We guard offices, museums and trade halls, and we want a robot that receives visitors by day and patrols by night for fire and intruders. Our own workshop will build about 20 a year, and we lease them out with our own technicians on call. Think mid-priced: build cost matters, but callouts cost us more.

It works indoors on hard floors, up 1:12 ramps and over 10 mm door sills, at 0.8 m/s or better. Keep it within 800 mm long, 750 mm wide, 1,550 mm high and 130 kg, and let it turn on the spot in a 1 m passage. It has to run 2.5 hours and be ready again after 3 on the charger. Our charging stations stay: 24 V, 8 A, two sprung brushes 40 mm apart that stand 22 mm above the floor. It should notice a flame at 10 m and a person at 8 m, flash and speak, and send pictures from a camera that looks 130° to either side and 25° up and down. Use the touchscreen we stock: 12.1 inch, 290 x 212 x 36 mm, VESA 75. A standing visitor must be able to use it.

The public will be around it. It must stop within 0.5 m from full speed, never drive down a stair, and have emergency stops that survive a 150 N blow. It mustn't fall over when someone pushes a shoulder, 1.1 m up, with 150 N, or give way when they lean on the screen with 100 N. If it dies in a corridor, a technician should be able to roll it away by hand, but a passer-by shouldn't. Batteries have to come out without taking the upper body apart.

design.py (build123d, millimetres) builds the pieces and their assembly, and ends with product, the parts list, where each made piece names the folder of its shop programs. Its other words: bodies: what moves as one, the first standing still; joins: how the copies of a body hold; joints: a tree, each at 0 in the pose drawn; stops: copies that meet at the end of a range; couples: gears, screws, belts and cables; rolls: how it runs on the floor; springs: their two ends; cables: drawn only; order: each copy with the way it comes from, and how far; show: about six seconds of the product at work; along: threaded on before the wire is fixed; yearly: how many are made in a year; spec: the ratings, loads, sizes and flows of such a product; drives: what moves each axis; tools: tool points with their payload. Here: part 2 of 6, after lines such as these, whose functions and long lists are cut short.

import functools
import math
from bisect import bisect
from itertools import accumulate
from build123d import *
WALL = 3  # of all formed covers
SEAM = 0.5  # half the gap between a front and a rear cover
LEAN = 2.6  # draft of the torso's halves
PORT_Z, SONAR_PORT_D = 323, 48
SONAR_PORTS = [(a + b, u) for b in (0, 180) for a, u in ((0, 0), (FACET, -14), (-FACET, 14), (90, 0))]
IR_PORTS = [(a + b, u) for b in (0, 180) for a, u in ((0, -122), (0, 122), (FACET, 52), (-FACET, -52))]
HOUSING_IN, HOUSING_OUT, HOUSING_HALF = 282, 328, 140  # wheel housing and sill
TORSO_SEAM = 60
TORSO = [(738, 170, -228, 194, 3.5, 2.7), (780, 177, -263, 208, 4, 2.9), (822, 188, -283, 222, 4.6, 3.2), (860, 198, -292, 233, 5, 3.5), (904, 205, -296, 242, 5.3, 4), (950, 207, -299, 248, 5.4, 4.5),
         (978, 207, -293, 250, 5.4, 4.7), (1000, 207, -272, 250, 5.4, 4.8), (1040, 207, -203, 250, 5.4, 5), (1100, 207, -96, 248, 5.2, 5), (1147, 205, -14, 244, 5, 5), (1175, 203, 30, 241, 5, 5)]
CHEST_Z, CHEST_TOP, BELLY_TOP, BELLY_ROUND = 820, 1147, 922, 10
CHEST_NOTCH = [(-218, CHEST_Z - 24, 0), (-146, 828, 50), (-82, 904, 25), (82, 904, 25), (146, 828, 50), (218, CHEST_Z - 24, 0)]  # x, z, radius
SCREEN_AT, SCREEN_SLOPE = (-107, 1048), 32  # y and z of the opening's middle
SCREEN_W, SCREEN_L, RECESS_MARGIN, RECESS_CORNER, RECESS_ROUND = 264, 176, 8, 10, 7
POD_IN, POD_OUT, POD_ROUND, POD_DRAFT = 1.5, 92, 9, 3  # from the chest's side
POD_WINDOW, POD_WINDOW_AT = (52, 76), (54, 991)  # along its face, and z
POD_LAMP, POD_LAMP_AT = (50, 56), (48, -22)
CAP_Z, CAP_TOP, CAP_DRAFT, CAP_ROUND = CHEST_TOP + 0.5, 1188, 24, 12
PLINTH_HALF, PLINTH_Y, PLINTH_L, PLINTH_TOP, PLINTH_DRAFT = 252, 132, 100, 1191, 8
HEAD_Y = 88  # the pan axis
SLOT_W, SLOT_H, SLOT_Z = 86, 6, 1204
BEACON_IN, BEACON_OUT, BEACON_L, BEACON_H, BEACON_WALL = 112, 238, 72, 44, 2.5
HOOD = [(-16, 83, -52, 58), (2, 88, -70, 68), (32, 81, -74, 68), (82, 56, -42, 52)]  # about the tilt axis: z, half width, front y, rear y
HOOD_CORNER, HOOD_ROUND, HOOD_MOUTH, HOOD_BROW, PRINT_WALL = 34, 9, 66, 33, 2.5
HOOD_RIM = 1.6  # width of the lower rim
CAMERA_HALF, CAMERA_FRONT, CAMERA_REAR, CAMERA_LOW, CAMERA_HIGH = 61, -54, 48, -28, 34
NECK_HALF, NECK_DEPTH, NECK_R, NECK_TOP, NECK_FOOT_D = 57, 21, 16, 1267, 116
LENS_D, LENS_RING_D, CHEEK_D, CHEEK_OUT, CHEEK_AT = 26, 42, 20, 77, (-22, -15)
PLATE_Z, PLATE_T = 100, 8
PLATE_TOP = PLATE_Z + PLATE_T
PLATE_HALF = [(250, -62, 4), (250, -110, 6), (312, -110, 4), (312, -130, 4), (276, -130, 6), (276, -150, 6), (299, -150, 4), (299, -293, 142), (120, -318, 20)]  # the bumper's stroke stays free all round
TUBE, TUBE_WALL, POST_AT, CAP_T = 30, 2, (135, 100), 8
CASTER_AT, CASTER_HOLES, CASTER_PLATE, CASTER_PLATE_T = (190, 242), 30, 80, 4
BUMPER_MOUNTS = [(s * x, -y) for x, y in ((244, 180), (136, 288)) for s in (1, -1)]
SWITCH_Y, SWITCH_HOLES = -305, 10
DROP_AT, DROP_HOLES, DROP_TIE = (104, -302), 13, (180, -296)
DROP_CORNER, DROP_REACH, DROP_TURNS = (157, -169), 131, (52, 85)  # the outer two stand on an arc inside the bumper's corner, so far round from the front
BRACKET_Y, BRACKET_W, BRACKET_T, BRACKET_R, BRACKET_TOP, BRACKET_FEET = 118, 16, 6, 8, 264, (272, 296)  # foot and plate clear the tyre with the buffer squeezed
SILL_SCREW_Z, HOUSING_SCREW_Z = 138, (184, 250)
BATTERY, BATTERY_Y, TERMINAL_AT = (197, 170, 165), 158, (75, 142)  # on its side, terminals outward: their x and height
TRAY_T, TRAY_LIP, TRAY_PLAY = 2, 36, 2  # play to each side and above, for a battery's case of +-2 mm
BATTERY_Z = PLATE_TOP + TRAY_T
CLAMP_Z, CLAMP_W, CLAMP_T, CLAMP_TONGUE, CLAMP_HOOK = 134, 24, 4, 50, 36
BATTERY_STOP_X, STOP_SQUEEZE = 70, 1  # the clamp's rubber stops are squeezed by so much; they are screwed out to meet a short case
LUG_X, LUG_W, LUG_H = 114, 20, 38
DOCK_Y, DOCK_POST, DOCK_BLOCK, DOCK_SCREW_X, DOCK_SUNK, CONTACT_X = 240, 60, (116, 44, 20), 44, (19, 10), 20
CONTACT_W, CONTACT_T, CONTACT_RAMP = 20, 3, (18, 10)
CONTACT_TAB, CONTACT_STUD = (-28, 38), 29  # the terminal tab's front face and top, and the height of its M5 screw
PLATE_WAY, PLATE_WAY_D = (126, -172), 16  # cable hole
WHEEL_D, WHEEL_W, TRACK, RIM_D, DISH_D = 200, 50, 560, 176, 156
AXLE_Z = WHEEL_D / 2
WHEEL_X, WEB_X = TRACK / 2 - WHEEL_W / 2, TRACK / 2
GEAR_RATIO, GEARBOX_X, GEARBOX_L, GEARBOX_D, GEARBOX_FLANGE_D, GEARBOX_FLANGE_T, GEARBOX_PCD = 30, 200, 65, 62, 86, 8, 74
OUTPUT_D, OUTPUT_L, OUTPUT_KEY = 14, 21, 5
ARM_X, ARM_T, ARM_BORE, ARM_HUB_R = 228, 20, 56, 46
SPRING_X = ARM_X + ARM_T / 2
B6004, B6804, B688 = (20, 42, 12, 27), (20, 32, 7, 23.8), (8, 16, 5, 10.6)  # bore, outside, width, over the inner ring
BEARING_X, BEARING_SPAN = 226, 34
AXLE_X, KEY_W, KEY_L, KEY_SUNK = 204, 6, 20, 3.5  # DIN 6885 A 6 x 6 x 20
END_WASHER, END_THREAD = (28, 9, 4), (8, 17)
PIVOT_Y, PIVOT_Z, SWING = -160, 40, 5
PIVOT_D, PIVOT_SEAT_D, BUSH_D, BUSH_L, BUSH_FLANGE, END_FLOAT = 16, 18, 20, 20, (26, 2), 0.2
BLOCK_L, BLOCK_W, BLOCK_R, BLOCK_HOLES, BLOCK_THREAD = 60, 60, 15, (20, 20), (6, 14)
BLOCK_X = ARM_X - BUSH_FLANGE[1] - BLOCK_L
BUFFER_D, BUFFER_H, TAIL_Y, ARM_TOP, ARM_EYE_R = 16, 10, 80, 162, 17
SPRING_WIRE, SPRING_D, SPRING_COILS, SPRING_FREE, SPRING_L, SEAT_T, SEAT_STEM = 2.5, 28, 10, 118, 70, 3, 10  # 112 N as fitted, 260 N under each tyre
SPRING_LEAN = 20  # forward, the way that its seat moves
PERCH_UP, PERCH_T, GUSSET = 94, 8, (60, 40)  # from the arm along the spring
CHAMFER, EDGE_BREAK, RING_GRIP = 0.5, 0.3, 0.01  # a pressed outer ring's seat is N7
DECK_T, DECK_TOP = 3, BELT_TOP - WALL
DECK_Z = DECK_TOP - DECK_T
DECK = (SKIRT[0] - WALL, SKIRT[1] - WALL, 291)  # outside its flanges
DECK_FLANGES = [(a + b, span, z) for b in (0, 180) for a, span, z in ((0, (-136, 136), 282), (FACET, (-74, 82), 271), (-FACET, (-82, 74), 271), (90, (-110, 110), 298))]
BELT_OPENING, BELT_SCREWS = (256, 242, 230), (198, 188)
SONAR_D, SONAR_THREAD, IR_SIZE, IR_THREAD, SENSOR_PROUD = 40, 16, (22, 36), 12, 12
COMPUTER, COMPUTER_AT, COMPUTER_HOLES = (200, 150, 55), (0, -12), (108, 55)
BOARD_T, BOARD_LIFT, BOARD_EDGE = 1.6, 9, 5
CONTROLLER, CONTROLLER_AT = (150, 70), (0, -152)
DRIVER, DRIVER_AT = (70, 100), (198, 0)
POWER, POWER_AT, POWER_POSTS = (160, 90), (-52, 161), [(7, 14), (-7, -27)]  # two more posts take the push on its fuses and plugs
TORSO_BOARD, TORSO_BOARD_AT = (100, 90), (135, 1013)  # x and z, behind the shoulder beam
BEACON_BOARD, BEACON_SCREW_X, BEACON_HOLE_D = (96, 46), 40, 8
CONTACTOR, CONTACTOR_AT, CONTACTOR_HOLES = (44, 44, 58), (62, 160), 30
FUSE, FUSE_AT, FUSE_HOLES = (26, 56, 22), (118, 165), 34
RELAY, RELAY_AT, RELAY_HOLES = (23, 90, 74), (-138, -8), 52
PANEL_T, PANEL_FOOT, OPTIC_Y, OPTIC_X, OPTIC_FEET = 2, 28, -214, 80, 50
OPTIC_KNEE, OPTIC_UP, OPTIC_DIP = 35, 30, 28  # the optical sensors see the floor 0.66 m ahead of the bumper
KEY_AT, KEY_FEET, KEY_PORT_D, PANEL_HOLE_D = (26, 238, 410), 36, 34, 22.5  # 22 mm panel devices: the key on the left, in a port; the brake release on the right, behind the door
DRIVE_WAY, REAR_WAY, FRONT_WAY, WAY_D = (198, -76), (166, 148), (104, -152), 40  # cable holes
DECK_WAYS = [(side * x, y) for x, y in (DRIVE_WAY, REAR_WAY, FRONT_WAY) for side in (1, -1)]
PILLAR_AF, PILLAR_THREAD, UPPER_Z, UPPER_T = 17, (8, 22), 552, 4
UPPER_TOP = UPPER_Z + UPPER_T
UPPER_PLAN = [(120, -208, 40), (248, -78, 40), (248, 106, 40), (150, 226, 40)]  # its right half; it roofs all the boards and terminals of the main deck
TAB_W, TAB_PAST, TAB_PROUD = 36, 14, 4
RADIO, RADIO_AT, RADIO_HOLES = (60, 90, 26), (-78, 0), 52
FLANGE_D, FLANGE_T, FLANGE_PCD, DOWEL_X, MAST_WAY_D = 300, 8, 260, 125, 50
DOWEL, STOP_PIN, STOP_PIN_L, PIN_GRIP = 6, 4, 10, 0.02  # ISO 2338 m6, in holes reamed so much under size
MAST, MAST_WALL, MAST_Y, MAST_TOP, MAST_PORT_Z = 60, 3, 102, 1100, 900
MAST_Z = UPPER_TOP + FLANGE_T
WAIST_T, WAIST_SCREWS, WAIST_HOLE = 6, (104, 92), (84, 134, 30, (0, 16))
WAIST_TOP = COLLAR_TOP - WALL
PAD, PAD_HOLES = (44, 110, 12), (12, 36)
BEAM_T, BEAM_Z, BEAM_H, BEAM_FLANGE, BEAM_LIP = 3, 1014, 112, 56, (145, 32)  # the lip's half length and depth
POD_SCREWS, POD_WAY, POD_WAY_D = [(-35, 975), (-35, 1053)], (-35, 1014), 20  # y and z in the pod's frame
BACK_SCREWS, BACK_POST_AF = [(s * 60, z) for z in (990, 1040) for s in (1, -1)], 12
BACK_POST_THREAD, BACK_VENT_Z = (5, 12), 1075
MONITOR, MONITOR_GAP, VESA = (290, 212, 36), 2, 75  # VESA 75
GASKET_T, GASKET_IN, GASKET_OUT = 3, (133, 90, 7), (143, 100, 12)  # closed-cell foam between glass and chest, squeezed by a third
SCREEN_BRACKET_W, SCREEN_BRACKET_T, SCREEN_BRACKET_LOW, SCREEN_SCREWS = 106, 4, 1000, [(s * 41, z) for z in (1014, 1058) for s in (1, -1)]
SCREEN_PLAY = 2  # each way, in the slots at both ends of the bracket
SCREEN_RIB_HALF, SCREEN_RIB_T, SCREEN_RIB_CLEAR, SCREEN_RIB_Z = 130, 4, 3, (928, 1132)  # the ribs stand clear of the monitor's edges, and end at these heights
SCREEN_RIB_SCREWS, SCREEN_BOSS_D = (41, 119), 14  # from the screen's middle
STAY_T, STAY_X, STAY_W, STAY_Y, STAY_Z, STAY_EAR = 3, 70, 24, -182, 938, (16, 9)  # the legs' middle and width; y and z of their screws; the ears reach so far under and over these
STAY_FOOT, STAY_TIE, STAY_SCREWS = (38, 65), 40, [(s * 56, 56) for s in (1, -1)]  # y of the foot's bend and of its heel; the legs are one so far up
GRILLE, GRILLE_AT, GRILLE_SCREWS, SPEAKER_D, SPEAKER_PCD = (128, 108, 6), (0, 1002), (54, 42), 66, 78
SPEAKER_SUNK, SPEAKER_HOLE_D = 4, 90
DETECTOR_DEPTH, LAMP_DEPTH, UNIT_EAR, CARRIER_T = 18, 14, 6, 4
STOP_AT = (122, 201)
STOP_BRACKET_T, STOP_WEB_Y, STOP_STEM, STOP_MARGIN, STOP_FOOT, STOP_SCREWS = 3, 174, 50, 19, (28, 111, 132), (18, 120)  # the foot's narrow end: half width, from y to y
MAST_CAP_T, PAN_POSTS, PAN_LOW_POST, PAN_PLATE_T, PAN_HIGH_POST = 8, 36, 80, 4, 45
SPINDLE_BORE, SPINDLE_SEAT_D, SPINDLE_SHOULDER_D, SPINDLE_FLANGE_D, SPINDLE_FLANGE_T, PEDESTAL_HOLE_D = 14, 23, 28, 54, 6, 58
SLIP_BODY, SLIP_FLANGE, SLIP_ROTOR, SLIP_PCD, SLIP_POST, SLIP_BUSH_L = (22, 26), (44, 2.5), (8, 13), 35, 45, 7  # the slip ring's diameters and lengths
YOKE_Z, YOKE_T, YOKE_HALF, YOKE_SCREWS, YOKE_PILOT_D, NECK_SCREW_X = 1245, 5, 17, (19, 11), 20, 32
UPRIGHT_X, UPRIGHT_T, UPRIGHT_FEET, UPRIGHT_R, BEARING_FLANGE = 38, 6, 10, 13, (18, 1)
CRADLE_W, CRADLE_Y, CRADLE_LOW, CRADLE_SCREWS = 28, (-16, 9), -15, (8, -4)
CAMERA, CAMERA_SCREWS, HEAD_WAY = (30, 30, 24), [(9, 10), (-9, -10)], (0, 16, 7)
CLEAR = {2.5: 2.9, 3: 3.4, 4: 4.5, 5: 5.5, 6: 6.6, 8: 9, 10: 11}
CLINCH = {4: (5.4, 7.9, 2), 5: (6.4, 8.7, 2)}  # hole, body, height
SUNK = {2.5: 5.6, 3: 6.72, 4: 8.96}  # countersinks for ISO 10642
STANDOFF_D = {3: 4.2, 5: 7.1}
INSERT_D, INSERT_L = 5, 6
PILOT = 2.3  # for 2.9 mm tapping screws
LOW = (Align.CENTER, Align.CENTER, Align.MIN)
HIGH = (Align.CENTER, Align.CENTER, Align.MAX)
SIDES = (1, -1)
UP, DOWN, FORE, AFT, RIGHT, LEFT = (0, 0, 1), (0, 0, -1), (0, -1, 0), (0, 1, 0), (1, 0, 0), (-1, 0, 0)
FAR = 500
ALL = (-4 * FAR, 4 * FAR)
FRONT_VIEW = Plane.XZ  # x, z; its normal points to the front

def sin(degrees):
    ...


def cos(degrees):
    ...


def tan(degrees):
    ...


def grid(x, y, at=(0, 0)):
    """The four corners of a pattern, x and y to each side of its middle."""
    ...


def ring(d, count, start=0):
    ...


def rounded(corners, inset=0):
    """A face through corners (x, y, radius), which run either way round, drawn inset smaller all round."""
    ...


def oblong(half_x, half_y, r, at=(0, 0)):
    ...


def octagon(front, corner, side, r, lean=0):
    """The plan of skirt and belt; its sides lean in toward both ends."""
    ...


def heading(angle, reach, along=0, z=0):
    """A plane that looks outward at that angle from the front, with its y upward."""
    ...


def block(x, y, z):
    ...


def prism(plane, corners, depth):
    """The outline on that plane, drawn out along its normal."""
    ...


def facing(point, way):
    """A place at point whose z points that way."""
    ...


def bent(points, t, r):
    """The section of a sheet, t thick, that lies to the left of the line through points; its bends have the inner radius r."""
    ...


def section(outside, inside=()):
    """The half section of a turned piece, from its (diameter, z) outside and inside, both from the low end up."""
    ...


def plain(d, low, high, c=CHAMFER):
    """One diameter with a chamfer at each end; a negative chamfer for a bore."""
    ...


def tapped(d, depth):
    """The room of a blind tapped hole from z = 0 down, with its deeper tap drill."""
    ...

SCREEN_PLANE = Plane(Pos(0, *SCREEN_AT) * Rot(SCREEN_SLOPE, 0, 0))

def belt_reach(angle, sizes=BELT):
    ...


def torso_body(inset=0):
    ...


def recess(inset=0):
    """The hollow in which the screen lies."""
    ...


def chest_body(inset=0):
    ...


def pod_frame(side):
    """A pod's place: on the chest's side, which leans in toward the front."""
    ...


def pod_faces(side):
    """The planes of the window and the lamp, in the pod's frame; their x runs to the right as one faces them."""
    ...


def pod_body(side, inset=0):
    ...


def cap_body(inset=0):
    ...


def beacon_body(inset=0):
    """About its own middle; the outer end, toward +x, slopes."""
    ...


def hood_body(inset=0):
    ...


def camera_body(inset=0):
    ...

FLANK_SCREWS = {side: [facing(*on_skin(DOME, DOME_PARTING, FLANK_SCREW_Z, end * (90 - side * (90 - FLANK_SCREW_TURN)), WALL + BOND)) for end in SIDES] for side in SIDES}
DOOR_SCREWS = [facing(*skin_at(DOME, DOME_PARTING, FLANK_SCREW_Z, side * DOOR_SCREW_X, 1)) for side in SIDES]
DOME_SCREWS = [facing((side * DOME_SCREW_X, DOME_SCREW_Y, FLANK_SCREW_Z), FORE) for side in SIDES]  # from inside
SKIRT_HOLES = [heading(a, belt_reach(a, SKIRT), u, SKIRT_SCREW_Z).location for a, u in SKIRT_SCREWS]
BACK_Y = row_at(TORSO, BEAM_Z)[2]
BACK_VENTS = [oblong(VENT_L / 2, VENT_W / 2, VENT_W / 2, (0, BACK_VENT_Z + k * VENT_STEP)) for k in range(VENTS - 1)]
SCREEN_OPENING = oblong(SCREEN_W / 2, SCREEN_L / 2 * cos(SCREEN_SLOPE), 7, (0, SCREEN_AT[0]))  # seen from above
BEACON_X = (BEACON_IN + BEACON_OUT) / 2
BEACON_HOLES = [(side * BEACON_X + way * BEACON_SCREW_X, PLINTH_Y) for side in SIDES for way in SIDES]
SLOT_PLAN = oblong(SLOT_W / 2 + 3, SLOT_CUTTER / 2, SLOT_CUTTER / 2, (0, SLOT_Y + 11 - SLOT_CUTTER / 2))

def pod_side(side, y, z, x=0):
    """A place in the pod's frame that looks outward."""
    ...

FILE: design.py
@functools.cache
def make_chest():
    with BuildPart() as chest:
        add(chest_body())
        add(chest_body(WALL), mode=Mode.SUBTRACT)
        add(block(ALL, (-FAR, TORSO_SEAM - SEAM), (CHEST_Z, CHEST_TOP)), mode=Mode.INTERSECT)
        add(prism(FRONT_VIEW, CHEST_NOTCH, FAR), mode=Mode.SUBTRACT)
        add(prism(Plane.XY.offset(SCREEN_AT[1] - SCREEN_L / 2), SCREEN_OPENING, SCREEN_L), mode=Mode.SUBTRACT)
        for side in SIDES:
            with Locations(*[pod_frame(side) * pod_side(side, *at) for at in POD_SCREWS]):
                Hole(CLEAR[5] / 2, 2 * WALL)
            with Locations(pod_frame(side) * pod_side(side, *POD_WAY)):
                Hole(POD_WAY_D / 2, 2 * WALL)
    return chest.part


@functools.cache
def make_back_shell():
    with BuildPart() as back:
        add(torso_body())
        add(torso_body(WALL), mode=Mode.SUBTRACT)
        add(block(ALL, (TORSO_SEAM + SEAM, FAR), (CHEST_Z, CHEST_TOP)), mode=Mode.INTERSECT)
        with BuildSketch(FRONT_VIEW):
            for vent in BACK_VENTS:
                add(rounded(vent))
            with Locations(*BACK_SCREWS):
                Circle(CLEAR[5] / 2)
        extrude(amount=-FAR, mode=Mode.SUBTRACT)
    return back.part


@functools.cache
def make_right_pod():
    with BuildPart() as pod:
        add(pod_body(1))
        add(pod_body(1, WALL), mode=Mode.SUBTRACT)
        add(block((POD_IN, FAR), ALL, ALL), mode=Mode.INTERSECT)
        for face, size in zip(pod_faces(1), (POD_WINDOW, POD_LAMP)):
            with BuildSketch(face):
                RectangleRounded(*size, 5)
            extrude(amount=WALL + 1, both=True, mode=Mode.SUBTRACT)
        with Locations(pod_side(1, *GRILLE_AT, POD_OUT)):
            Hole(SPEAKER_HOLE_D / 2, 2 * WALL)
        with Locations(*[pod_side(1, y, z, POD_OUT) for y, z in grid(*GRILLE_SCREWS, GRILLE_AT)]):
            Hole(CLEAR[4] / 2, 2 * WALL)
    return pod.part


@functools.cache
def make_left_pod():
    with BuildPart() as pod:
        add(mirror(make_right_pod(), Plane.YZ, mode=Mode.PRIVATE))
    return pod.part


@functools.cache
def make_top_cap():
    with BuildPart() as cap:
        add(cap_body())
        add(cap_body(WALL), mode=Mode.SUBTRACT)
        add(block(ALL, ALL, (CAP_Z, ALL[1])), mode=Mode.INTERSECT)
        add(prism(Plane.XY.offset(SLOT_Z - SLOT_H / 2), SLOT_PLAN, SLOT_H), mode=Mode.SUBTRACT)
        with BuildSketch(Plane.XY.offset(CAP_TOP - 2 * WALL)):
            with Locations((0, HEAD_Y)):
                Circle(PEDESTAL_HOLE_D / 2)
            with Locations(*grid(PAN_POSTS, PAN_POSTS, (0, HEAD_Y))):
                Circle(CLEAR[4] / 2)
            with Locations(*BEACON_HOLES):
                Circle(CLEAR[3] / 2)
            for side in SIDES:
                with Locations((side * BEACON_X, PLINTH_Y)):
                    Circle(BEACON_HOLE_D / 2)
                with Locations((side * STOP_AT[0], STOP_AT[1])):
                    Circle(PANEL_HOLE_D / 2)
        extrude(amount=FAR, mode=Mode.SUBTRACT)
    return cap.part


@functools.cache
def make_beacon_lens():
    with BuildPart() as lens:
        add(beacon_body())
        add(beacon_body(BEACON_WALL), mode=Mode.SUBTRACT)
        with Locations(*[(way * BEACON_SCREW_X, 0, BOARD_T) for way in SIDES]):
            Cylinder(3.5, BEACON_H - BOARD_T - 1, align=LOW)
            Cylinder(PILOT / 2, 11, align=LOW, mode=Mode.SUBTRACT)
    return lens.part


@functools.cache
def make_speaker_grille():
    """Stands on z = 0; x runs along the pod's side."""
    width, height, depth = GRILLE
    with BuildPart() as grille:
        with BuildSketch():
            RectangleRounded(width, height, 12)
        extrude(amount=depth)
        fillet(grille.faces().sort_by(Axis.Z)[-1].edges(), 2.5)
        with BuildSketch():
            RectangleRounded(width - 2 * PRINT_WALL, height - 2 * PRINT_WALL, 12 - PRINT_WALL)
            with Locations(*grid(*GRILLE_SCREWS)):
                Circle(8, mode=Mode.SUBTRACT)
        extrude(amount=depth - PRINT_WALL, mode=Mode.SUBTRACT)
        with Locations(*[(x, y, depth - 1) for x, y in ring(SPEAKER_PCD, 2)]):
            Cylinder(3.5, depth - 1 + SPEAKER_SUNK, align=HIGH)
        with Locations(*[(x, y, -SPEAKER_SUNK) for x, y in ring(SPEAKER_PCD, 2)]):
            Cylinder(PILOT / 2, 9, align=LOW, mode=Mode.SUBTRACT)
        with BuildSketch():
            with GridLocations(0, 8, 1, 8):
                SlotOverall(SPEAKER_D - 4, 4)
        extrude(amount=depth, mode=Mode.SUBTRACT)
        with Locations(*[(x, y, depth) for x, y in grid(*GRILLE_SCREWS)]):
            CounterBoreHole(CLEAR[4] / 2, 4.5, 3)
    return grille.part


def unit_seats(side):
    """Where the backs of the detector and the lamp lie, and their sizes."""
    return [(face.offset(-WALL - 1 - depth), size[0] + 4, size[1] + 4) for face, size, depth in zip(pod_faces(side), (POD_WINDOW, POD_LAMP), (DETECTOR_DEPTH, LAMP_DEPTH))]


@functools.cache
def make_right_pod_carrier():
    seats, posts = unit_seats(1), grid(*GRILLE_SCREWS, GRILLE_AT)
    with BuildPart() as carrier:
        with BuildSketch(Plane.YZ.offset(2)):
            add(rounded([(-128, 950, 6), (64, 950, 6), (64, 1082, 6), (-106, 1082, 6), (-128, 1056, 6)]))
        extrude(amount=CARRIER_T)
        with Locations(*[pod_side(1, *at, 0.1) for at in POD_SCREWS]):
            Cylinder(8, 3, align=LOW)
        with Locations(*[pod_side(1, y, z, 3) for y, z in posts]):
            Cone(8, 5.5, POD_OUT - WALL - 3, align=LOW)
        for seat, width, height in seats:  # each seat stands on a web
            with BuildSketch(seat):
                RectangleRounded(24, height + 4 * UNIT_EAR, 4)
            extrude(amount=-2 * CARRIER_T)
            root = seat.offset(-CARRIER_T).origin
            with BuildSketch(Plane.XY.offset(root.Z - CARRIER_T / 2 - 3)):
                add(rounded([(3, root.Y + 12), (root.X, root.Y - 2), (root.X + 6, root.Y + 5), (3, root.Y + 44)]))
            extrude(amount=CARRIER_T)
            with Locations(*[seat.location * Pos(0, way * (height / 2 + UNIT_EAR)) for way in SIDES]):
                Hole(PILOT / 2, 2 * CARRIER_T + 1)
        with Locations(*[pod_side(1, y, z, POD_OUT - WALL) for y, z in posts]):
            Hole(INSERT_D / 2, INSERT_L)
            Hole(2.1, INSERT_L + 4)
        with Locations(*[pod_side(1, *at) for at in POD_SCREWS]):
            Hole(CLEAR[5] / 2, 2 * CARRIER_T)
        with Locations(pod_side(1, *POD_WAY)):
            Hole(POD_WAY_D / 2, 2 * CARRIER_T)
    return carrier.part


@functools.cache
def make_left_pod_carrier():
    with BuildPart() as carrier:
        add(mirror(make_right_pod_carrier(), Plane.YZ, mode=Mode.PRIVATE))
    return carrier.part


HEAD_SCREWS = [(side * CRADLE_SCREWS[0], CRADLE_SCREWS[1]) for side in SIDES]


@functools.cache
def make_hood():
    """About the tilt axis."""
    top, (low, half_width, front, rear) = HOOD[-1][0], HOOD[0]
    with BuildPart() as hood:
        add(hood_body())
        add(hood_body(PRINT_WALL), mode=Mode.SUBTRACT)
        with BuildSketch(Plane.XY.offset(low)):  # the rim ends in an upright land inside
            add(rounded(oblong(half_width, (rear - front) / 2, HOOD_CORNER, (0, (front + rear) / 2)), HOOD_RIM))
        extrude(amount=-low, mode=Mode.SUBTRACT)
        add(prism(FRONT_VIEW, [(-HOOD_MOUTH, -top), (HOOD_MOUTH, -top), (HOOD_MOUTH, HOOD_BROW - 6, 14), (0, HOOD_BROW + 1, 300), (-HOOD_MOUTH, HOOD_BROW - 6, 14)], FAR), mode=Mode.SUBTRACT)
        with BuildSketch(Plane.XY.offset(CAMERA_HIGH)):  # the column that stands on the camera housing
            with Locations((0, CRADLE_SCREWS[1])):
                SlotCenterToCenter(2 * CRADLE_SCREWS[0], 13)
        extrude(amount=top - CAMERA_HIGH - 1)
        with Locations(*[(x, y, top) for x, y in HEAD_SCREWS]):
            CounterBoreHole(CLEAR[3] / 2, 4, top - CAMERA_HIGH - 3)
        with Locations((*HEAD_WAY[:2], top)):
            Hole(HEAD_WAY[2] / 2, 2 * PRINT_WALL)
    return hood.part


@functools.cache
def make_camera_housing():
    """About the tilt axis; it is open below."""
    with BuildPart() as housing:
        add(camera_body())
        for side in SIDES:
            with Locations(facing((side * (CAMERA_HALF - 1), *CHEEK_AT), (side, 0, 0))):
                Cone(CHEEK_D / 2, CHEEK_D / 2 - 2, CHEEK_OUT - CAMERA_HALF + 1, align=LOW)
        with Locations(facing((0, CAMERA_FRONT + PRINT_WALL, 0), (0, -1, 0))):
            Cone(LENS_RING_D / 2 + 1, LENS_RING_D / 2 - 1, 2 * PRINT_WALL, align=LOW)
        add(camera_body(PRINT_WALL), mode=Mode.SUBTRACT)
        with Locations(facing((0, CAMERA_FRONT - PRINT_WALL, 0), (0, -1, 0))):
            CounterBoreHole(LENS_D / 2, LENS_RING_D / 2 - 4, PRINT_WALL, 4 * PRINT_WALL)
        with Locations(*[(x, y, CAMERA_HIGH) for x, y in HEAD_SCREWS]):
            Hole(CLEAR[3] / 2, 2 * PRINT_WALL)
        with Locations((*HEAD_WAY[:2], CAMERA_HIGH)):
            Hole(HEAD_WAY[2] / 2, 2 * PRINT_WALL)
    return housing.part


NECK_FLOOR = 2


@functools.cache
def make_neck():
    """Its floor lies under the yoke, z = 0."""
    with BuildPart() as neck:
        Cylinder(NECK_FOOT_D / 2, NECK_FLOOR, align=HIGH)
        with BuildSketch():
            add(rounded(oblong(NECK_HALF, NECK_DEPTH, NECK_R)))
            add(rounded(oblong(NECK_HALF, NECK_DEPTH, NECK_R), PRINT_WALL), mode=Mode.SUBTRACT)
        extrude(amount=NECK_TOP - YOKE_Z)
        with Locations(*[(side * (UPRIGHT_X + UPRIGHT_T / 2), -NECK_DEPTH, YOKE_T) for side in SIDES]):  # the uprights show here
            Box(UPRIGHT_T + 3, 4 * PRINT_WALL, FAR, align=LOW, mode=Mode.SUBTRACT)
        with BuildSketch():
            Circle(SPINDLE_FLANGE_D / 2 + 0.3)
            with Locations(*ring(2 * NECK_SCREW_X, 2)):
                Circle(CLEAR[3] / 2)
        extrude(amount=-NECK_FLOOR, mode=Mode.SUBTRACT)
    return neck.part


# ---------------------------------------------------------------- chassis, decks and mast
POST_L = DECK_Z - CAP_T - PLATE_TOP
SIDE_RAIL_L, CROSS_RAIL_L = 2 * POST_AT[1] - TUBE, 2 * POST_AT[0] - TUBE
SPRING_FOOT = Pos(0, TAIL_Y, ARM_TOP) * Rot(SPRING_LEAN, 0, 0)  # z runs up the springs
PERCH_X, PERCH_Y = POST_AT[0] + TUBE / 2, round((POST_AT[1] - TAIL_Y + (PERCH_UP + PERCH_T / 2) * sin(SPRING_LEAN)) / cos(SPRING_LEAN))  # where a perch meets its post
PERCH_PLAN = [(PERCH_X, PERCH_Y - 16, 0), (SPRING_X - 40, -16, 10), (SPRING_X + 16, -16, 12), (SPRING_X + 16, 24, 12), (SPRING_X - 24, PERCH_Y + 12, 10), (PERCH_X, PERCH_Y + 12, 0)]
BLOCK_MIDDLE = BLOCK_W / 2 - BLOCK_R  # of its sole, behind the pivot
BLOCK_SCREWS = [at for side in SIDES for at in grid(*BLOCK_HOLES, (side * (BLOCK_X + BLOCK_L / 2), PIVOT_Y + BLOCK_MIDDLE))]
DROPS = {side: [Pos(side * DROP_AT[0], DROP_AT[1]), *(Pos(side * DROP_CORNER[0], DROP_CORNER[1]) * Rot(0, 0, side * turn) * Pos(0, -DROP_REACH) for turn in DROP_TURNS)] for side in SIDES}
DROP_SCREWS = [tuple((at * Pos(way * DROP_HOLES, 0)).position)[:2] for side in SIDES for at in DROPS[side] for way in SIDES]
CASTER_BOLTS = [at for side in SIDES for at in grid(CASTER_HOLES, CASTER_HOLES, (side * CASTER_AT[0], -CASTER_AT[1]))]


def holes(sizes):
    """The circles (diameter, places) to be cut out of a sketch."""
    with BuildSketch(mode=Mode.PRIVATE) as cut:
        for d, places in sizes:
            with Locations(*places):
                Circle(d / 2)
    return cut.sketch


@functools.cache
def make_chassis_plate():
    """The front one; the same plate, turned round, is the rear one."""
    both = lambda x, y: [(side * x, y) for side in SIDES]
    with BuildPart() as plate:
        with BuildSketch():
            add(rounded(PLATE_HALF + [(-x, y, r) for x, y, r in PLATE_HALF[::-1]]))
            add(holes([(8, CASTER_BOLTS),
                       (CLEAR[6], BLOCK_SCREWS),
                       (6, BUMPER_MOUNTS + both(SPRING_X, -TAIL_Y) + both(DOCK_SCREW_X, -DOCK_Y)),
                       (5, both(BRACKET_FEET[0], -BRACKET_Y) + both(BRACKET_FEET[1], -BRACKET_Y)),
                       (4, both(SWITCH_HOLES, SWITCH_Y) + DROP_SCREWS),
                       (PLATE_WAY_D, [PLATE_WAY])]), mode=Mode.SUBTRACT)
        extrude(amount=PLATE_T)
    return plate.part


def box_tube(size, wall, length):
    with BuildPart() as tube:
        with BuildSketch():
            RectangleRounded(size, size, 1.5 * wall)
            RectangleRounded(size - 2 * wall, size - 2 * wall, wall / 2, mode=Mode.SUBTRACT)
        extrude(amount=length)
    return tube.part


def vented_tube(length):
    with BuildPart() as tube:
        add(box_tube(TUBE, TUBE_WALL, length))
        with Locations(facing((0, TUBE / 2, length / 2), (0, 1, 0))):
            Hole(2.5, 2 * TUBE_WALL)  # lets the air out in welding
    return tube.part


@functools.cache
def make_post():
    return vented_tube(POST_L)


@functools.cache
def make_side_rail():
    return vented_tube(SIDE_RAIL_L)


@functools.cache
def make_cross_rail():
    return vented_tube(CROSS_RAIL_L)


@functools.cache
def make_post_cap():
    with BuildPart() as cap:
        with BuildSketch():
            RectangleRounded(TUBE + 10, TUBE + 10, 5)
            Circle(8 / 2, mode=Mode.SUBTRACT)
        extrude(amount=CAP_T)
    return cap.part


@functools.cache
def make_spring_perch():
    with BuildPart() as perch:
        with BuildSketch():
            add(rounded(PERCH_PLAN))
            add(holes([(CLEAR[10], [(SPRING_X, 0)])]), mode=Mode.SUBTRACT)
        extrude(amount=PERCH_T)
    return perch.part


@functools.cache
def make_gusset():
    reach, rise = GUSSET
    with BuildPart() as gusset:
        with BuildSketch():
            add(rounded([(8, 0), (reach, 0), (reach, 8, 3), (8, rise, 3), (0, rise), (0, 8)]))
        extrude(amount=PLATE_T)
    return gusset.part


@functools.cache
def make_side_bracket():
    """Carries a wheel housing and a sill."""
    outer = HOUSING_OUT - WALL
    with BuildPart() as bracket:
        with BuildSketch(FRONT_VIEW):
            add(bent([(BRACKET_FEET[0] - 10, PLATE_TOP), (outer, PLATE_TOP), (outer, BRACKET_TOP)], BRACKET_T, BRACKET_R))
        extrude(amount=BRACKET_W / 2, both=True)
        with Locations(*[(x, 0, PLATE_TOP) for x in BRACKET_FEET]):
            Hole(CLEAR[5] / 2, 2 * BRACKET_T)
        with Locations(*[facing((outer, 0, z), (1, 0, 0)) for z in (SILL_SCREW_Z, *HOUSING_SCREW_Z)]):
            Hole(4 / 2, 2 * BRACKET_T)
    return bracket.part


@functools.cache
def make_battery_tray():
    """Open in front, where the battery slides in."""
    x, y = BATTERY[0] / 2 + TRAY_PLAY + TRAY_T, BATTERY[1] / 2 + TRAY_T
    with BuildPart() as tray:
        with BuildSketch(FRONT_VIEW.offset(BATTERY[1] / 2)):
            add(bent([(-x, TRAY_LIP), (-x, 0), (x, 0), (x, TRAY_LIP)], TRAY_T, TRAY_T))
        extrude(amount=3 * TRAY_T - BATTERY[1])
        with BuildSketch(Plane.YZ):
            add(bent([(0, 0), (y, 0), (y, TRAY_LIP)], TRAY_T, TRAY_T))
        extrude(amount=x - 4 * TRAY_T, both=True)
    return tray.part


@functools.cache
def make_battery_lug():
    """Stands on y = 0."""
    with BuildPart() as lug:
        with BuildSketch():
            add(rounded([(-LUG_W / 2, 0), (LUG_W / 2, 0), (LUG_W / 2, LUG_H, 5), (-LUG_W / 2, LUG_H, 5)]))
            add(holes([(6, [(0, CLAMP_Z - PLATE_TOP)])]), mode=Mode.SUBTRACT)
        extrude(amount=PLATE_T)
    return lug.part


@functools.cache
def make_battery_clamp():
    """A bar whose rubber stops press the battery against the tray's back, and a tongue that hooks over it. Its inner face is z = 0."""
    top = BATTERY_Z + BATTERY[2] + TRAY_PLAY - CLAMP_Z
    with BuildPart() as clamp:
        with BuildSketch():
            RectangleRounded(2 * LUG_X + LUG_W - 2, CLAMP_W, 5)
            add(holes([(CLEAR[6], ring(2 * LUG_X, 2)), (6, ring(2 * BATTERY_STOP_X, 2))]), mode=Mode.SUBTRACT)
        extrude(amount=CLAMP_T)
        with BuildSketch(Plane.YZ):
            add(bent([(0, 0), (top, 0), (top, -CLAMP_HOOK)], CLAMP_T, CLAMP_T + 1))
        extrude(amount=CLAMP_TONGUE / 2, both=True)
    return clamp.part


CONTACT_SCREWS = [(side * CONTACT_X, y) for side in SIDES for y in (-10, 10)]
CONTACT_TERMINAL = heading(0, -CONTACT_TAB[0], 0, CONTACT_STUD).location


@functools.cache
def make_dock_block():
    """Hangs on two posts under the rear plate; its underside is z = 0."""
    with BuildPart() as insulator:
        with BuildSketch():
            RectangleRounded(*DOCK_BLOCK[:2], 8)
            add(holes([(CLEAR[6], ring(2 * DOCK_SCREW_X, 2))]), mode=Mode.SUBTRACT)
        extrude(amount=DOCK_BLOCK[2])
        with Locations(*ring(2 * DOCK_SCREW_X, 2)):
            Cylinder(DOCK_SUNK[0] / 2, DOCK_SUNK[1], align=LOW, mode=Mode.SUBTRACT)
        with Locations(*[facing((x, y, 0), DOWN) for x, y in CONTACT_SCREWS]):
            add(tapped(4, 12), mode=Mode.SUBTRACT)
    return insulator.part


@functools.cache
def make_charging_contact():
    """A stiff shoe, 17 mm above the floor. The charger's sprung brushes stand 22 high: they pass under the bumper, and its ramp presses them down.
    Its lead's lug is bolted to the tab in front."""
    end = DOCK_BLOCK[1] / 2 + 4
    with BuildPart() as contact:
        with BuildSketch(Plane.YZ):
            add(bent([CONTACT_TAB, (CONTACT_TAB[0], -CONTACT_T), (end, -CONTACT_T), (end + CONTACT_RAMP[0], CONTACT_RAMP[1] - CONTACT_T)], CONTACT_T, CONTACT_T))
        extrude(amount=CONTACT_W / 2, both=True)
        with Locations(*[facing((0, y, -CONTACT_T), DOWN) for x, y in CONTACT_SCREWS[:2]]):
            CounterSinkHole(CLEAR[4] / 2, SUNK[4] / 2, counter_sink_angle=90)
        with Locations(CONTACT_TERMINAL):
            Hole(CLEAR[5] / 2, 2 * CONTACT_T)
    return contact.part


def board_holes(size, at=(0, 0)):
    return grid(size[0] / 2 - BOARD_EDGE, size[1] / 2 - BOARD_EDGE, at)


DRIVERS = [(side * DRIVER_AT[0], DRIVER_AT[1]) for side in SIDES]
DECK_STANDOFFS = [at for size, middle in ((CONTROLLER, CONTROLLER_AT), (POWER, POWER_AT), *((DRIVER, at) for at in DRIVERS)) for at in board_holes(size, middle)]
DECK_STANDOFFS += [(POWER_AT[0] + x, POWER_AT[1] + y) for x, y in POWER_POSTS]
COMPUTER_SCREWS = grid(*COMPUTER_HOLES, COMPUTER_AT)
GEAR_SCREWS = [(x, y + end * reach) for (x, y), reach in ((CONTACTOR_AT, CONTACTOR_HOLES), (FUSE_AT, FUSE_HOLES), (RELAY_AT, RELAY_HOLES)) for end in SIDES]
PANEL_SCREWS = [(side * x, y) for x, y in ((OPTIC_FEET, OPTIC_Y + PANEL_FOOT - 9), (KEY_FEET, KEY_AT[1] - PANEL_FOOT + 9)) for side in SIDES]
DECK_NUTS = grid(*BELT_SCREWS) + COMPUTER_SCREWS + GEAR_SCREWS + PANEL_SCREWS
SONAR_SEATS = [heading(a, belt_reach(a, DECK), u, PORT_Z).location for a, u in SONAR_PORTS]
IR_SEATS = [heading(a, belt_reach(a, DECK), u, PORT_Z).location for a, u in IR_PORTS]
SKIRT_SEATS = [Rot(0, 0, turn) * at * Pos(0, 0, -WALL) for turn in (0, 180) for at in SKIRT_HOLES]


@functools.cache
def make_main_deck():
    """An upturned pan; its flanges carry the belt's sensors and the skirts."""
    with BuildPart() as deck:
        with BuildSketch(Plane.XY.offset(DECK_Z)):
            add(rounded(octagon(*DECK, 0), 2 * DECK_T))
            add(holes([(CLEAR[8], grid(*POST_AT)), (STANDOFF_D[3], DECK_STANDOFFS), (CLINCH[4][0], DECK_NUTS), (WAY_D, DECK_WAYS)]), mode=Mode.SUBTRACT)
        extrude(amount=DECK_T)
        for angle, (left, right), low in DECK_FLANGES:
            reach = belt_reach(angle, DECK)
            with BuildSketch(Plane(Rot(0, 0, angle) * Plane.YZ.offset(left).location)):
                add(bent([(3 * DECK_T - reach, DECK_TOP), (-reach, DECK_TOP), (-reach, low)], DECK_T, DECK_T))
            extrude(amount=right - left)
        for d, seats in ((SONAR_THREAD + 0.5, SONAR_SEATS), (IR_THREAD + 0.5, IR_SEATS), (CLINCH[4][0], SKIRT_SEATS)):
            with Locations(*seats):
                Hole(d / 2, DECK_T + 1)
    return deck.part

OPTIC_FACE = Pos(0, 0, OPTIC_KNEE) * Rot(90 + OPTIC_DIP, 0, 0)  # in the panel's own coordinates; y runs up its sloping part
OPTIC_PORTS = [OPTIC_FACE * Pos(k * OPTIC_X, OPTIC_UP) for k in (-1, 0, 1)]
KEY_PORTS = [facing((side * KEY_AT[0], 0, KEY_AT[2] - DECK_TOP), FORE) for side in SIDES]


def panel(width, face, ports, d, feet):
    """An angle of sheet that stands on the deck at y = 0 and looks to the front. face: its y and z from the top down."""
    with BuildPart() as angle:
        with BuildSketch(Plane.YZ):
            add(bent([*face, (0, 0), (PANEL_FOOT, 0)], PANEL_T, PANEL_T))
        extrude(amount=width / 2, both=True)
        with Locations(*ports):
            Hole(d / 2, 2 * PANEL_T)
        with Locations(*[(side * feet, PANEL_FOOT - 9, 0) for side in SIDES]):
            Hole(CLEAR[4] / 2, 2 * PANEL_T)
    return angle.part


@functools.cache
def make_optic_panel():
    top = (OPTIC_FACE * Pos(0, OPTIC_UP + 18)).position
    return panel(2 * OPTIC_X + 36, [(top.Y, top.Z), (0, OPTIC_KNEE)], OPTIC_PORTS, IR_THREAD + 0.5, OPTIC_FEET)


@functools.cache
def make_key_panel():
    return panel(2 * KEY_FEET + 18, [(0, KEY_AT[2] - DECK_TOP + 24)], KEY_PORTS, PANEL_HOLE_D, KEY_FEET)


def pillar(across, length, d, depth):
    """Hexagon bar, tapped at both ends."""
    with BuildPart() as bar:
        with BuildSketch():
            RegularPolygon(across / 2, 6, major_radius=False)
        extrude(amount=length)
        with Locations(facing((0, 0, 0), (0, 0, -1)), Pos(0, 0, length)):
            add(tapped(d, depth), mode=Mode.SUBTRACT)
    return bar.part


@functools.cache
def make_deck_pillar():
    return pillar(PILLAR_AF, UPPER_Z - DECK_TOP, *PILLAR_THREAD)


BACK_POST_L = BACK_Y - WALL - TORSO_SEAM - 0.2


@functools.cache
def make_back_post():
    return pillar(BACK_POST_AF, BACK_POST_L, *BACK_POST_THREAD)


DOME_SEATS = [at * Pos(0, 0, -WALL - TAB_PROUD) for at in (*FLANK_SCREWS[1], *FLANK_SCREWS[-1], *DOOR_SCREWS)]
FLANGE_BOLTS = ring(FLANGE_PCD, 4, 45)
RADIO_SCREWS = [(RADIO_AT[0], RADIO_AT[1] + end * RADIO_HOLES) for end in SIDES]


@functools.cache
def make_upper_deck():
    """Its eight tabs lie square to the screws of the flanks, the door and the dome's front."""
    with BuildPart() as deck:
        with BuildSketch(Plane.XY.offset(UPPER_Z)):
            add(rounded(UPPER_PLAN + [(-x, y, r) for x, y, r in UPPER_PLAN[::-1]]))
        extrude(amount=UPPER_T)
        for seat in map(Plane, DOME_SEATS + DOME_SCREWS):
            out, lean = Vector(seat.z_dir.X, seat.z_dir.Y).normalized(), math.degrees(math.asin(seat.z_dir.Z))
            z = seat.origin.Z
            with BuildSketch(Plane((seat.origin.X, seat.origin.Y, 0), x_dir=out, z_dir=out.cross(Vector(0, 0, 1)))):
                add(bent([(TAB_PAST * sin(lean), z - TAB_PAST * cos(lean)), ((z - UPPER_TOP) * tan(lean), UPPER_TOP), (-130, UPPER_TOP)], UPPER_T, 1.5 * UPPER_T))
            extrude(amount=TAB_W / 2, both=True)
        with Locations(*DOME_SEATS):
            Hole(STANDOFF_D[5] / 2, UPPER_T + 1)
        with Locations(*DOME_SCREWS):
            Hole(CLEAR[5] / 2, UPPER_T + 1)  # wide, so that the seams can be set
        with BuildSketch(Plane.XY.offset(UPPER_Z)):
            add(holes([(CLEAR[8], grid(*POST_AT) + FLANGE_BOLTS), (DOWEL - PIN_GRIP, ring(2 * DOWEL_X, 2)), (WAY_D, [(0, MAST_Y)])]))
        extrude(amount=UPPER_T, mode=Mode.SUBTRACT)
    return deck.part


@functools.cache
def make_waist_flange():
    with BuildPart() as flange:
        with BuildSketch():
            Circle(FLANGE_D / 2)
            add(holes([(CLEAR[8], FLANGE_BOLTS), (DOWEL + 0.1, ring(2 * DOWEL_X, 2)), (MAST_WAY_D, [(0, MAST_Y)]), (4, RADIO_SCREWS)]), mode=Mode.SUBTRACT)
        extrude(amount=FLANGE_T)
    return flange.part


MAST_PORTS = [facing((side * MAST / 2, 0, MAST_PORT_Z - MAST_Z), (side, 0, 0)) for side in SIDES]


@functools.cache
def make_mast():
    with BuildPart() as mast:
        add(box_tube(MAST, MAST_WALL, MAST_TOP - MAST_Z))
        with Locations(*MAST_PORTS):
            Hole(WAY_D / 2, 2 * MAST_WALL)
    return mast.part


@functools.cache
def make_waist_plate():
    with BuildPart() as plate:
        with BuildSketch():
            add(rounded([(-118, -106, 20), (118, -106, 20), (118, 106, 20), (50, MAST_Y + 46, 20), (-50, MAST_Y + 46, 20), (-118, 106, 20)]))
            add(rounded(oblong(MAST / 2 + 0.1, MAST / 2 + 0.1, 1.5 * MAST_WALL, (0, MAST_Y))), mode=Mode.SUBTRACT)
            add(rounded(oblong(76, 56, 25, (0, -20))), mode=Mode.SUBTRACT)
            add(holes([(4, grid(*WAIST_SCREWS)), (5, STAY_SCREWS)]), mode=Mode.SUBTRACT)
        extrude(amount=WAIST_T)
    return plate.part


@functools.cache
def make_mast_pad():
    with BuildPart() as pad:
        with BuildSketch():
            RectangleRounded(*PAD[:2], 5)
            add(holes([(6, grid(*PAD_HOLES))]), mode=Mode.SUBTRACT)
        extrude(amount=PAD[2])
    return pad.part


SLIP_SCREWS, STOP_BRACKET_SCREWS = ring(SLIP_PCD, 3, 90), [(side * STOP_SCREWS[0], STOP_SCREWS[1]) for side in SIDES]


@functools.cache
def make_mast_cap():
    """About the pan axis."""
    with BuildPart() as cap:
        with BuildSketch():
            add(rounded(oblong(PAN_POSTS + 10, PAN_POSTS + 12, 8, (0, 4))))
            add(holes([(4, grid(PAN_POSTS, PAN_POSTS) + SLIP_SCREWS), (5, [(x, y - HEAD_Y) for x, y in STOP_BRACKET_SCREWS])]), mode=Mode.SUBTRACT)
        extrude(amount=MAST_CAP_T)
    return cap.part


@functools.cache
def make_stop_bracket():
    """Takes a blow on either stop button down to the mast's cap. The buttons' nuts clamp the top cap to it."""
    t, low, high, half = STOP_BRACKET_T, MAST_TOP + MAST_CAP_T, CAP_TOP - WALL - STOP_BRACKET_T, STOP_AT[0] + STOP_MARGIN
    narrow, toe, heel = STOP_FOOT
    with BuildPart() as bracket:
        with BuildSketch(Plane.YZ):
            add(bent([(toe, low), (STOP_WEB_Y, low), (STOP_WEB_Y, high), (STOP_AT[1] + STOP_MARGIN, high)], t, t))
        extrude(amount=half, both=True)
        for side in SIDES:
            with BuildSketch(FRONT_VIEW):
                add(rounded([(side * x, z) for x, z in ((STOP_STEM, low - t), (STOP_STEM, low + 5 * t), (half, high - 5 * t), (FAR, high - 5 * t), (FAR, low - t))]))
            extrude(amount=-FAR, mode=Mode.SUBTRACT)
            with BuildSketch(Plane.XY.offset(low)):
                add(rounded([(side * x, y, r) for x, y, r in ((narrow, 0, 0), (narrow, heel, 4), (FAR, heel, 0), (FAR, 0, 0))]))
            extrude(amount=t, mode=Mode.SUBTRACT)
            with Locations((side * STOP_AT[0], STOP_AT[1], high + t)):
                Hole(PANEL_HOLE_D / 2, 2 * t)
        with Locations(*[(x, y, low + t) for x, y in STOP_BRACKET_SCREWS]):
            Hole(CLEAR[5] / 2, 2 * t)
    return bracket.part


BEAM_FRONT = TORSO_SEAM - BEAM_T
BEAM_SEATS = [pod_frame(side) * pod_side(side, *at, -WALL - 0.1) for side in SIDES for at in POD_SCREWS]
TORSO_STANDOFFS, BEAM_WAY = board_holes(TORSO_BOARD, TORSO_BOARD_AT), (-TORSO_BOARD_AT[0], BEAM_Z)


@functools.cache
def make_shoulder_beam():
    """A channel whose flanges lie against the chest's sides; a lip along its lower edge stiffens it."""
    half = TORSO[5][1] - WALL - 0.1
    tip = half - BEAM_FLANGE * tan(LEAN)
    with BuildPart() as beam:
        with BuildSketch(Plane.XY.offset(BEAM_Z)):
            add(bent([(tip, TORSO_SEAM - BEAM_FLANGE), (half, TORSO_SEAM), (-half, TORSO_SEAM), (-tip, TORSO_SEAM - BEAM_FLANGE)], BEAM_T, BEAM_T))
        extrude(amount=BEAM_H / 2, both=True)
        with BuildSketch(Plane.YZ):
            low = BEAM_Z - BEAM_H / 2 - 2 * BEAM_T
            add(bent([(TORSO_SEAM - BEAM_LIP[1], low), (TORSO_SEAM, low), (TORSO_SEAM, BEAM_Z)], BEAM_T, BEAM_T))
        extrude(amount=BEAM_LIP[0], both=True)
        with BuildSketch(FRONT_VIEW.offset(-TORSO_SEAM)):
            add(holes([(CLEAR[6], grid(*PAD_HOLES, (0, BEAM_Z))), (CLEAR[5], BACK_SCREWS), (STANDOFF_D[3], TORSO_STANDOFFS), (WAY_D, [BEAM_WAY])]))
            with Locations(*SCREEN_SCREWS):
                SlotCenterToCenter(2 * SCREEN_PLAY, CLEAR[4], rotation=90)
        extrude(amount=BEAM_T, mode=Mode.SUBTRACT)
        with Locations(*BEAM_SEATS):
            Hole(CLINCH[5][0] / 2, BEAM_T + 1)
        with Locations(*[pod_frame(side) * pod_side(side, *POD_WAY, -WALL) for side in SIDES]):
            Hole(POD_WAY_D / 2 + 3, BEAM_T + 1)  # wider than the chest's hole, so that the leads lie on plastic
    return beam.part


MONITOR_BACK = SCREEN_PLANE.offset(-WALL - MONITOR_GAP - MONITOR[2])


RIB_SEATS = {end: [MONITOR_BACK.location * Pos(side * SCREEN_RIB_SCREWS[0], end * SCREEN_RIB_SCREWS[1]) * Rot(180, 0, 0) for side in SIDES] for end in SIDES}
STAY_SEATS = [facing((side * STAY_X, STAY_Y, STAY_Z), AFT) for side in SIDES]


def screen_rib(end):
    """An angle that is bonded into the chest above (end = 1) or under (-1) the screen. Its bosses hold the screen bracket, and so set the gap at the glass."""
    half, edge, seats = SCREEN_RIB_HALF, MONITOR[1] / 2 + SCREEN_RIB_CLEAR, RIB_SEATS[end] + STAY_SEATS * (end < 0)
    beyond = lambda reach: MONITOR_BACK * block((-half, half), sorted((end * edge, end * (edge + reach))), (0, FAR / 4))
    with BuildPart() as rib:
        add(beyond(SCREEN_RIB_T))
        with Locations(*RIB_SEATS[end]):
            Cylinder(SCREEN_BOSS_D / 2, FAR / 4, align=HIGH)
        if end < 0:  # two webs lead a load on the ledge to the stay
            heel, top = (MONITOR_BACK.from_local_coords((0, -edge - SCREEN_RIB_T / 2, z)) for z in (1, FAR / 4))
            web = [(STAY_Y, SCREEN_RIB_Z[0]), (STAY_Y, heel.Z - 3), (heel.Y, heel.Z), (top.Y, top.Z), (-FAR / 1.5, top.Z), (-FAR / 1.5, STAY_Z + 40), (STAY_Y - 20, SCREEN_RIB_Z[0])]
            for side in SIDES:
                add(prism(Plane.YZ.offset(side * STAY_X - SCREEN_RIB_T), web, 2 * SCREEN_RIB_T))
            with Locations(*STAY_SEATS):
                Cylinder(STAY_Z - SCREEN_RIB_Z[0] - 1, 16, align=HIGH)
        add(recess(WALL + SCREEN_RIB_T / 2), mode=Mode.SUBTRACT)
        add(recess(WALL + SCREEN_RIB_T) & beyond(FAR))  # the flange that is bonded
        with Locations(*seats):
            Hole(INSERT_D / 2, INSERT_L)
            Hole(2.1, INSERT_L + 4)
        add(block(ALL, ALL, SCREEN_RIB_Z), mode=Mode.INTERSECT)
        add(chest_body(WALL), mode=Mode.INTERSECT)
    return rib.part


@functools.cache
def make_brow_rib():
    return screen_rib(1)


@functools.cache
def make_ledge_rib():
    return screen_rib(-1)


@functools.cache
def make_screen_gasket():
    with BuildPart() as gasket:
        with BuildSketch():
            add(rounded(oblong(*GASKET_OUT)))
            add(rounded(oblong(*GASKET_IN)), mode=Mode.SUBTRACT)
        extrude(amount=GASKET_T)
    return gasket.part


@functools.cache
def make_chest_stay():
    """Props the chest's ledge from the waist plate. The screen bracket passes between its two legs."""
    knee, heel = STAY_FOOT
    with BuildPart() as stay:
        with BuildSketch(Plane.YZ):
            add(bent([(STAY_Y, STAY_Z + STAY_EAR[1]), (STAY_Y, STAY_Z - STAY_EAR[0]), (knee, WAIST_TOP), (heel, WAIST_TOP)], STAY_T, STAY_T))
        extrude(amount=STAY_X + STAY_W / 2, both=True)
        with BuildSketch(Plane((0, knee, WAIST_TOP), RIGHT, (0, STAY_Z - STAY_EAR[0] - WAIST_TOP, knee - STAY_Y))):
            with Locations((0, -STAY_TIE - FAR / 2)):
                RectangleRounded(2 * STAY_X - STAY_W, FAR, 8)
        extrude(amount=FAR / 10, both=True, mode=Mode.SUBTRACT)
        with Locations(*STAY_SEATS):
            Hole(CLEAR[4] / 2, 2 * STAY_T)
        with Locations(*[(x, y, WAIST_TOP + STAY_T) for x, y in STAY_SCREWS]):
            Hole(CLEAR[5] / 2, 2 * STAY_T)
    return stay.part


@functools.cache
def make_screen_bracket():
    """Carries the monitor between the chest's two ribs, and ties them to the shoulder beam."""
    middle, past = MONITOR_BACK.origin, SCREEN_RIB_SCREWS[1] + 10
    knee = (BEAM_FRONT, middle.Z + (BEAM_FRONT - middle.Y) * tan(SCREEN_SLOPE))
    with BuildPart() as bracket:
        with BuildSketch(Plane.YZ):
            add(bent([(BEAM_FRONT, SCREEN_BRACKET_LOW), knee, (middle.Y - past * cos(SCREEN_SLOPE), middle.Z - past * sin(SCREEN_SLOPE))], SCREEN_BRACKET_T, SCREEN_BRACKET_T))
        extrude(amount=SCREEN_BRACKET_W / 2, both=True)
        with BuildSketch(FRONT_VIEW.offset(-BEAM_FRONT)):
            add(holes([(4, SCREEN_SCREWS)]))
            add(rounded(oblong(PAD_HOLES[0] + 9, 9, 8, (0, BEAM_Z + PAD_HOLES[1]))))
        extrude(amount=SCREEN_BRACKET_T, mode=Mode.SUBTRACT)
        with Locations(MONITOR_BACK):
            with GridLocations(VESA, VESA, 2, 2):  # VESA 75
                Hole(CLEAR[4] / 2, SCREEN_BRACKET_T + 1)
        with BuildSketch(MONITOR_BACK):
            with Locations(*grid(*SCREEN_RIB_SCREWS)):
                SlotCenterToCenter(2 * SCREEN_PLAY, CLEAR[4], rotation=90)
        extrude(amount=-SCREEN_BRACKET_T, mode=Mode.SUBTRACT)
    return bracket.part


# ---------------------------------------------------------------- drive module; turned pieces stand along z, which points outward
HOUSING_BELL = ARM_X - GEARBOX_X
HOUSING_SEAT = BEARING_X - GEARBOX_X + BEARING_SPAN + B6004[2]
HOUSING_OUTSIDE = [*plain(GEARBOX_FLANGE_D, 0, HOUSING_BELL, 1), (ARM_BORE - 0.03, HOUSING_BELL), (ARM_BORE - 0.03, HOUSING_SEAT + 2), (ARM_BORE - 2, HOUSING_SEAT + 3)]
HOUSING_INSIDE = [(B6004[1] + 1, 0), (B6004[1], CHAMFER), (B6004[1], HOUSING_SEAT), (37, HOUSING_SEAT), (37, HOUSING_SEAT + 3)]
HOUSING_GROOVE = (44.5, BEARING_X - GEARBOX_X - 1.85, 1.85)  # DIN 472 42: diameter, z, width
AXLE_SEAT, AXLE_STEP, AXLE_L = BEARING_X - AXLE_X, BEARING_X - AXLE_X + BEARING_SPAN + B6004[2], TRACK / 2 + WHEEL_W / 2 - 1 - AXLE_X
AXLE_OUTSIDE = [*plain(30, 0, AXLE_SEAT - 2), (25, AXLE_SEAT - 2), (25, AXLE_SEAT), (20.01, AXLE_SEAT), (20.01, AXLE_STEP), (19.97, AXLE_STEP + 0.5), (19.97, AXLE_L - 1), (18, AXLE_L)]  # k6 under the bearings
AXLE_SOCKET = OUTPUT_L - (AXLE_X - GEARBOX_X) + 2
KEY_Z, KEY_FLOOR = WEB_X - AXLE_X + 2 + KEY_L / 2, B6004[0] / 2 - KEY_SUNK
HUB_OUTSIDE = plain(RIM_D, 0, WHEEL_W, 1)
HUB_INSIDE = [(DISH_D + 2, 0), (DISH_D, 1), (DISH_D, WEB_X - WHEEL_X), *plain(20, WEB_X - WHEEL_X, WHEEL_W, -CHAMFER)]
HUB_KEYWAY = 12.8  # DIN 6885: from the axis to the keyway's floor
PIN_RUN = BLOCK_L + 2 * BUSH_FLANGE[1] + END_FLOAT
PIN_OUTSIDE = [(PIVOT_D - 1.04, 0), (PIVOT_D - 0.04, CHAMFER), (PIVOT_D - 0.04, PIN_RUN), (PIVOT_SEAT_D - 1, PIN_RUN), (PIVOT_SEAT_D + 0.04, PIN_RUN + 1), (PIVOT_SEAT_D + 0.04, PIN_RUN + ARM_T), *plain(24, PIN_RUN + ARM_T, PIN_RUN + ARM_T + 3)]
SPIGOT_D = SPRING_D - 2 * SPRING_WIRE - 1.5
SEAT_OUTSIDE = [(SEAT_STEM - 1, -10), (SEAT_STEM + 0.03, -9), (SEAT_STEM + 0.03, 0), *plain(SPRING_D + 2, 0, SEAT_T), (SPIGOT_D, SEAT_T), (SPIGOT_D, SEAT_T + 6), (SPIGOT_D - 6, SEAT_T + 12)]
ADJUSTER_L, ADJUSTER_THREAD = 44, (7, 44)
ADJUSTER_OUTSIDE = [(SPIGOT_D - 6, -12), (SPIGOT_D, -6), (SPIGOT_D, 0), *plain(SPRING_D + 2, 0, SEAT_T), (10, SEAT_T), (10, ADJUSTER_L - 1), (8, ADJUSTER_L)]


def turned(outside, inside=()):
    with BuildPart() as piece:
        revolve(section(outside, inside), Axis.Z)
    return piece.part


def washer_profile(outer, inner, length, c=0.3):
    return plain(outer, 0, length, c), plain(inner, 0, length, -c)


INNER_SPACER = washer_profile(25, 20.1, BEARING_SPAN - B6004[2])
OUTER_SPACER = washer_profile(B6004[1] - 0.1, 37, BEARING_SPAN - B6004[2])
WHEEL_SPACER = washer_profile(25, 20.1, WEB_X - AXLE_X - AXLE_STEP)
END_CAP = washer_profile(*END_WASHER)


def stop_height(y, z, way):
    """The arm's face that meets the buffer whose tip is at y and z, when the wheel has risen (way = 1) or dropped (-1) all the way; from the axle."""
    return PIVOT_Z - way * (y - PIVOT_Y + BUFFER_D / 2) * sin(SWING) + (z - PIVOT_Z) * cos(SWING) - AXLE_Z


ARM_BACK, TAIL = stop_height(-TAIL_Y, PLATE_Z - BUFFER_H, 1), stop_height(TAIL_Y, PLATE_TOP + BUFFER_H, -1)
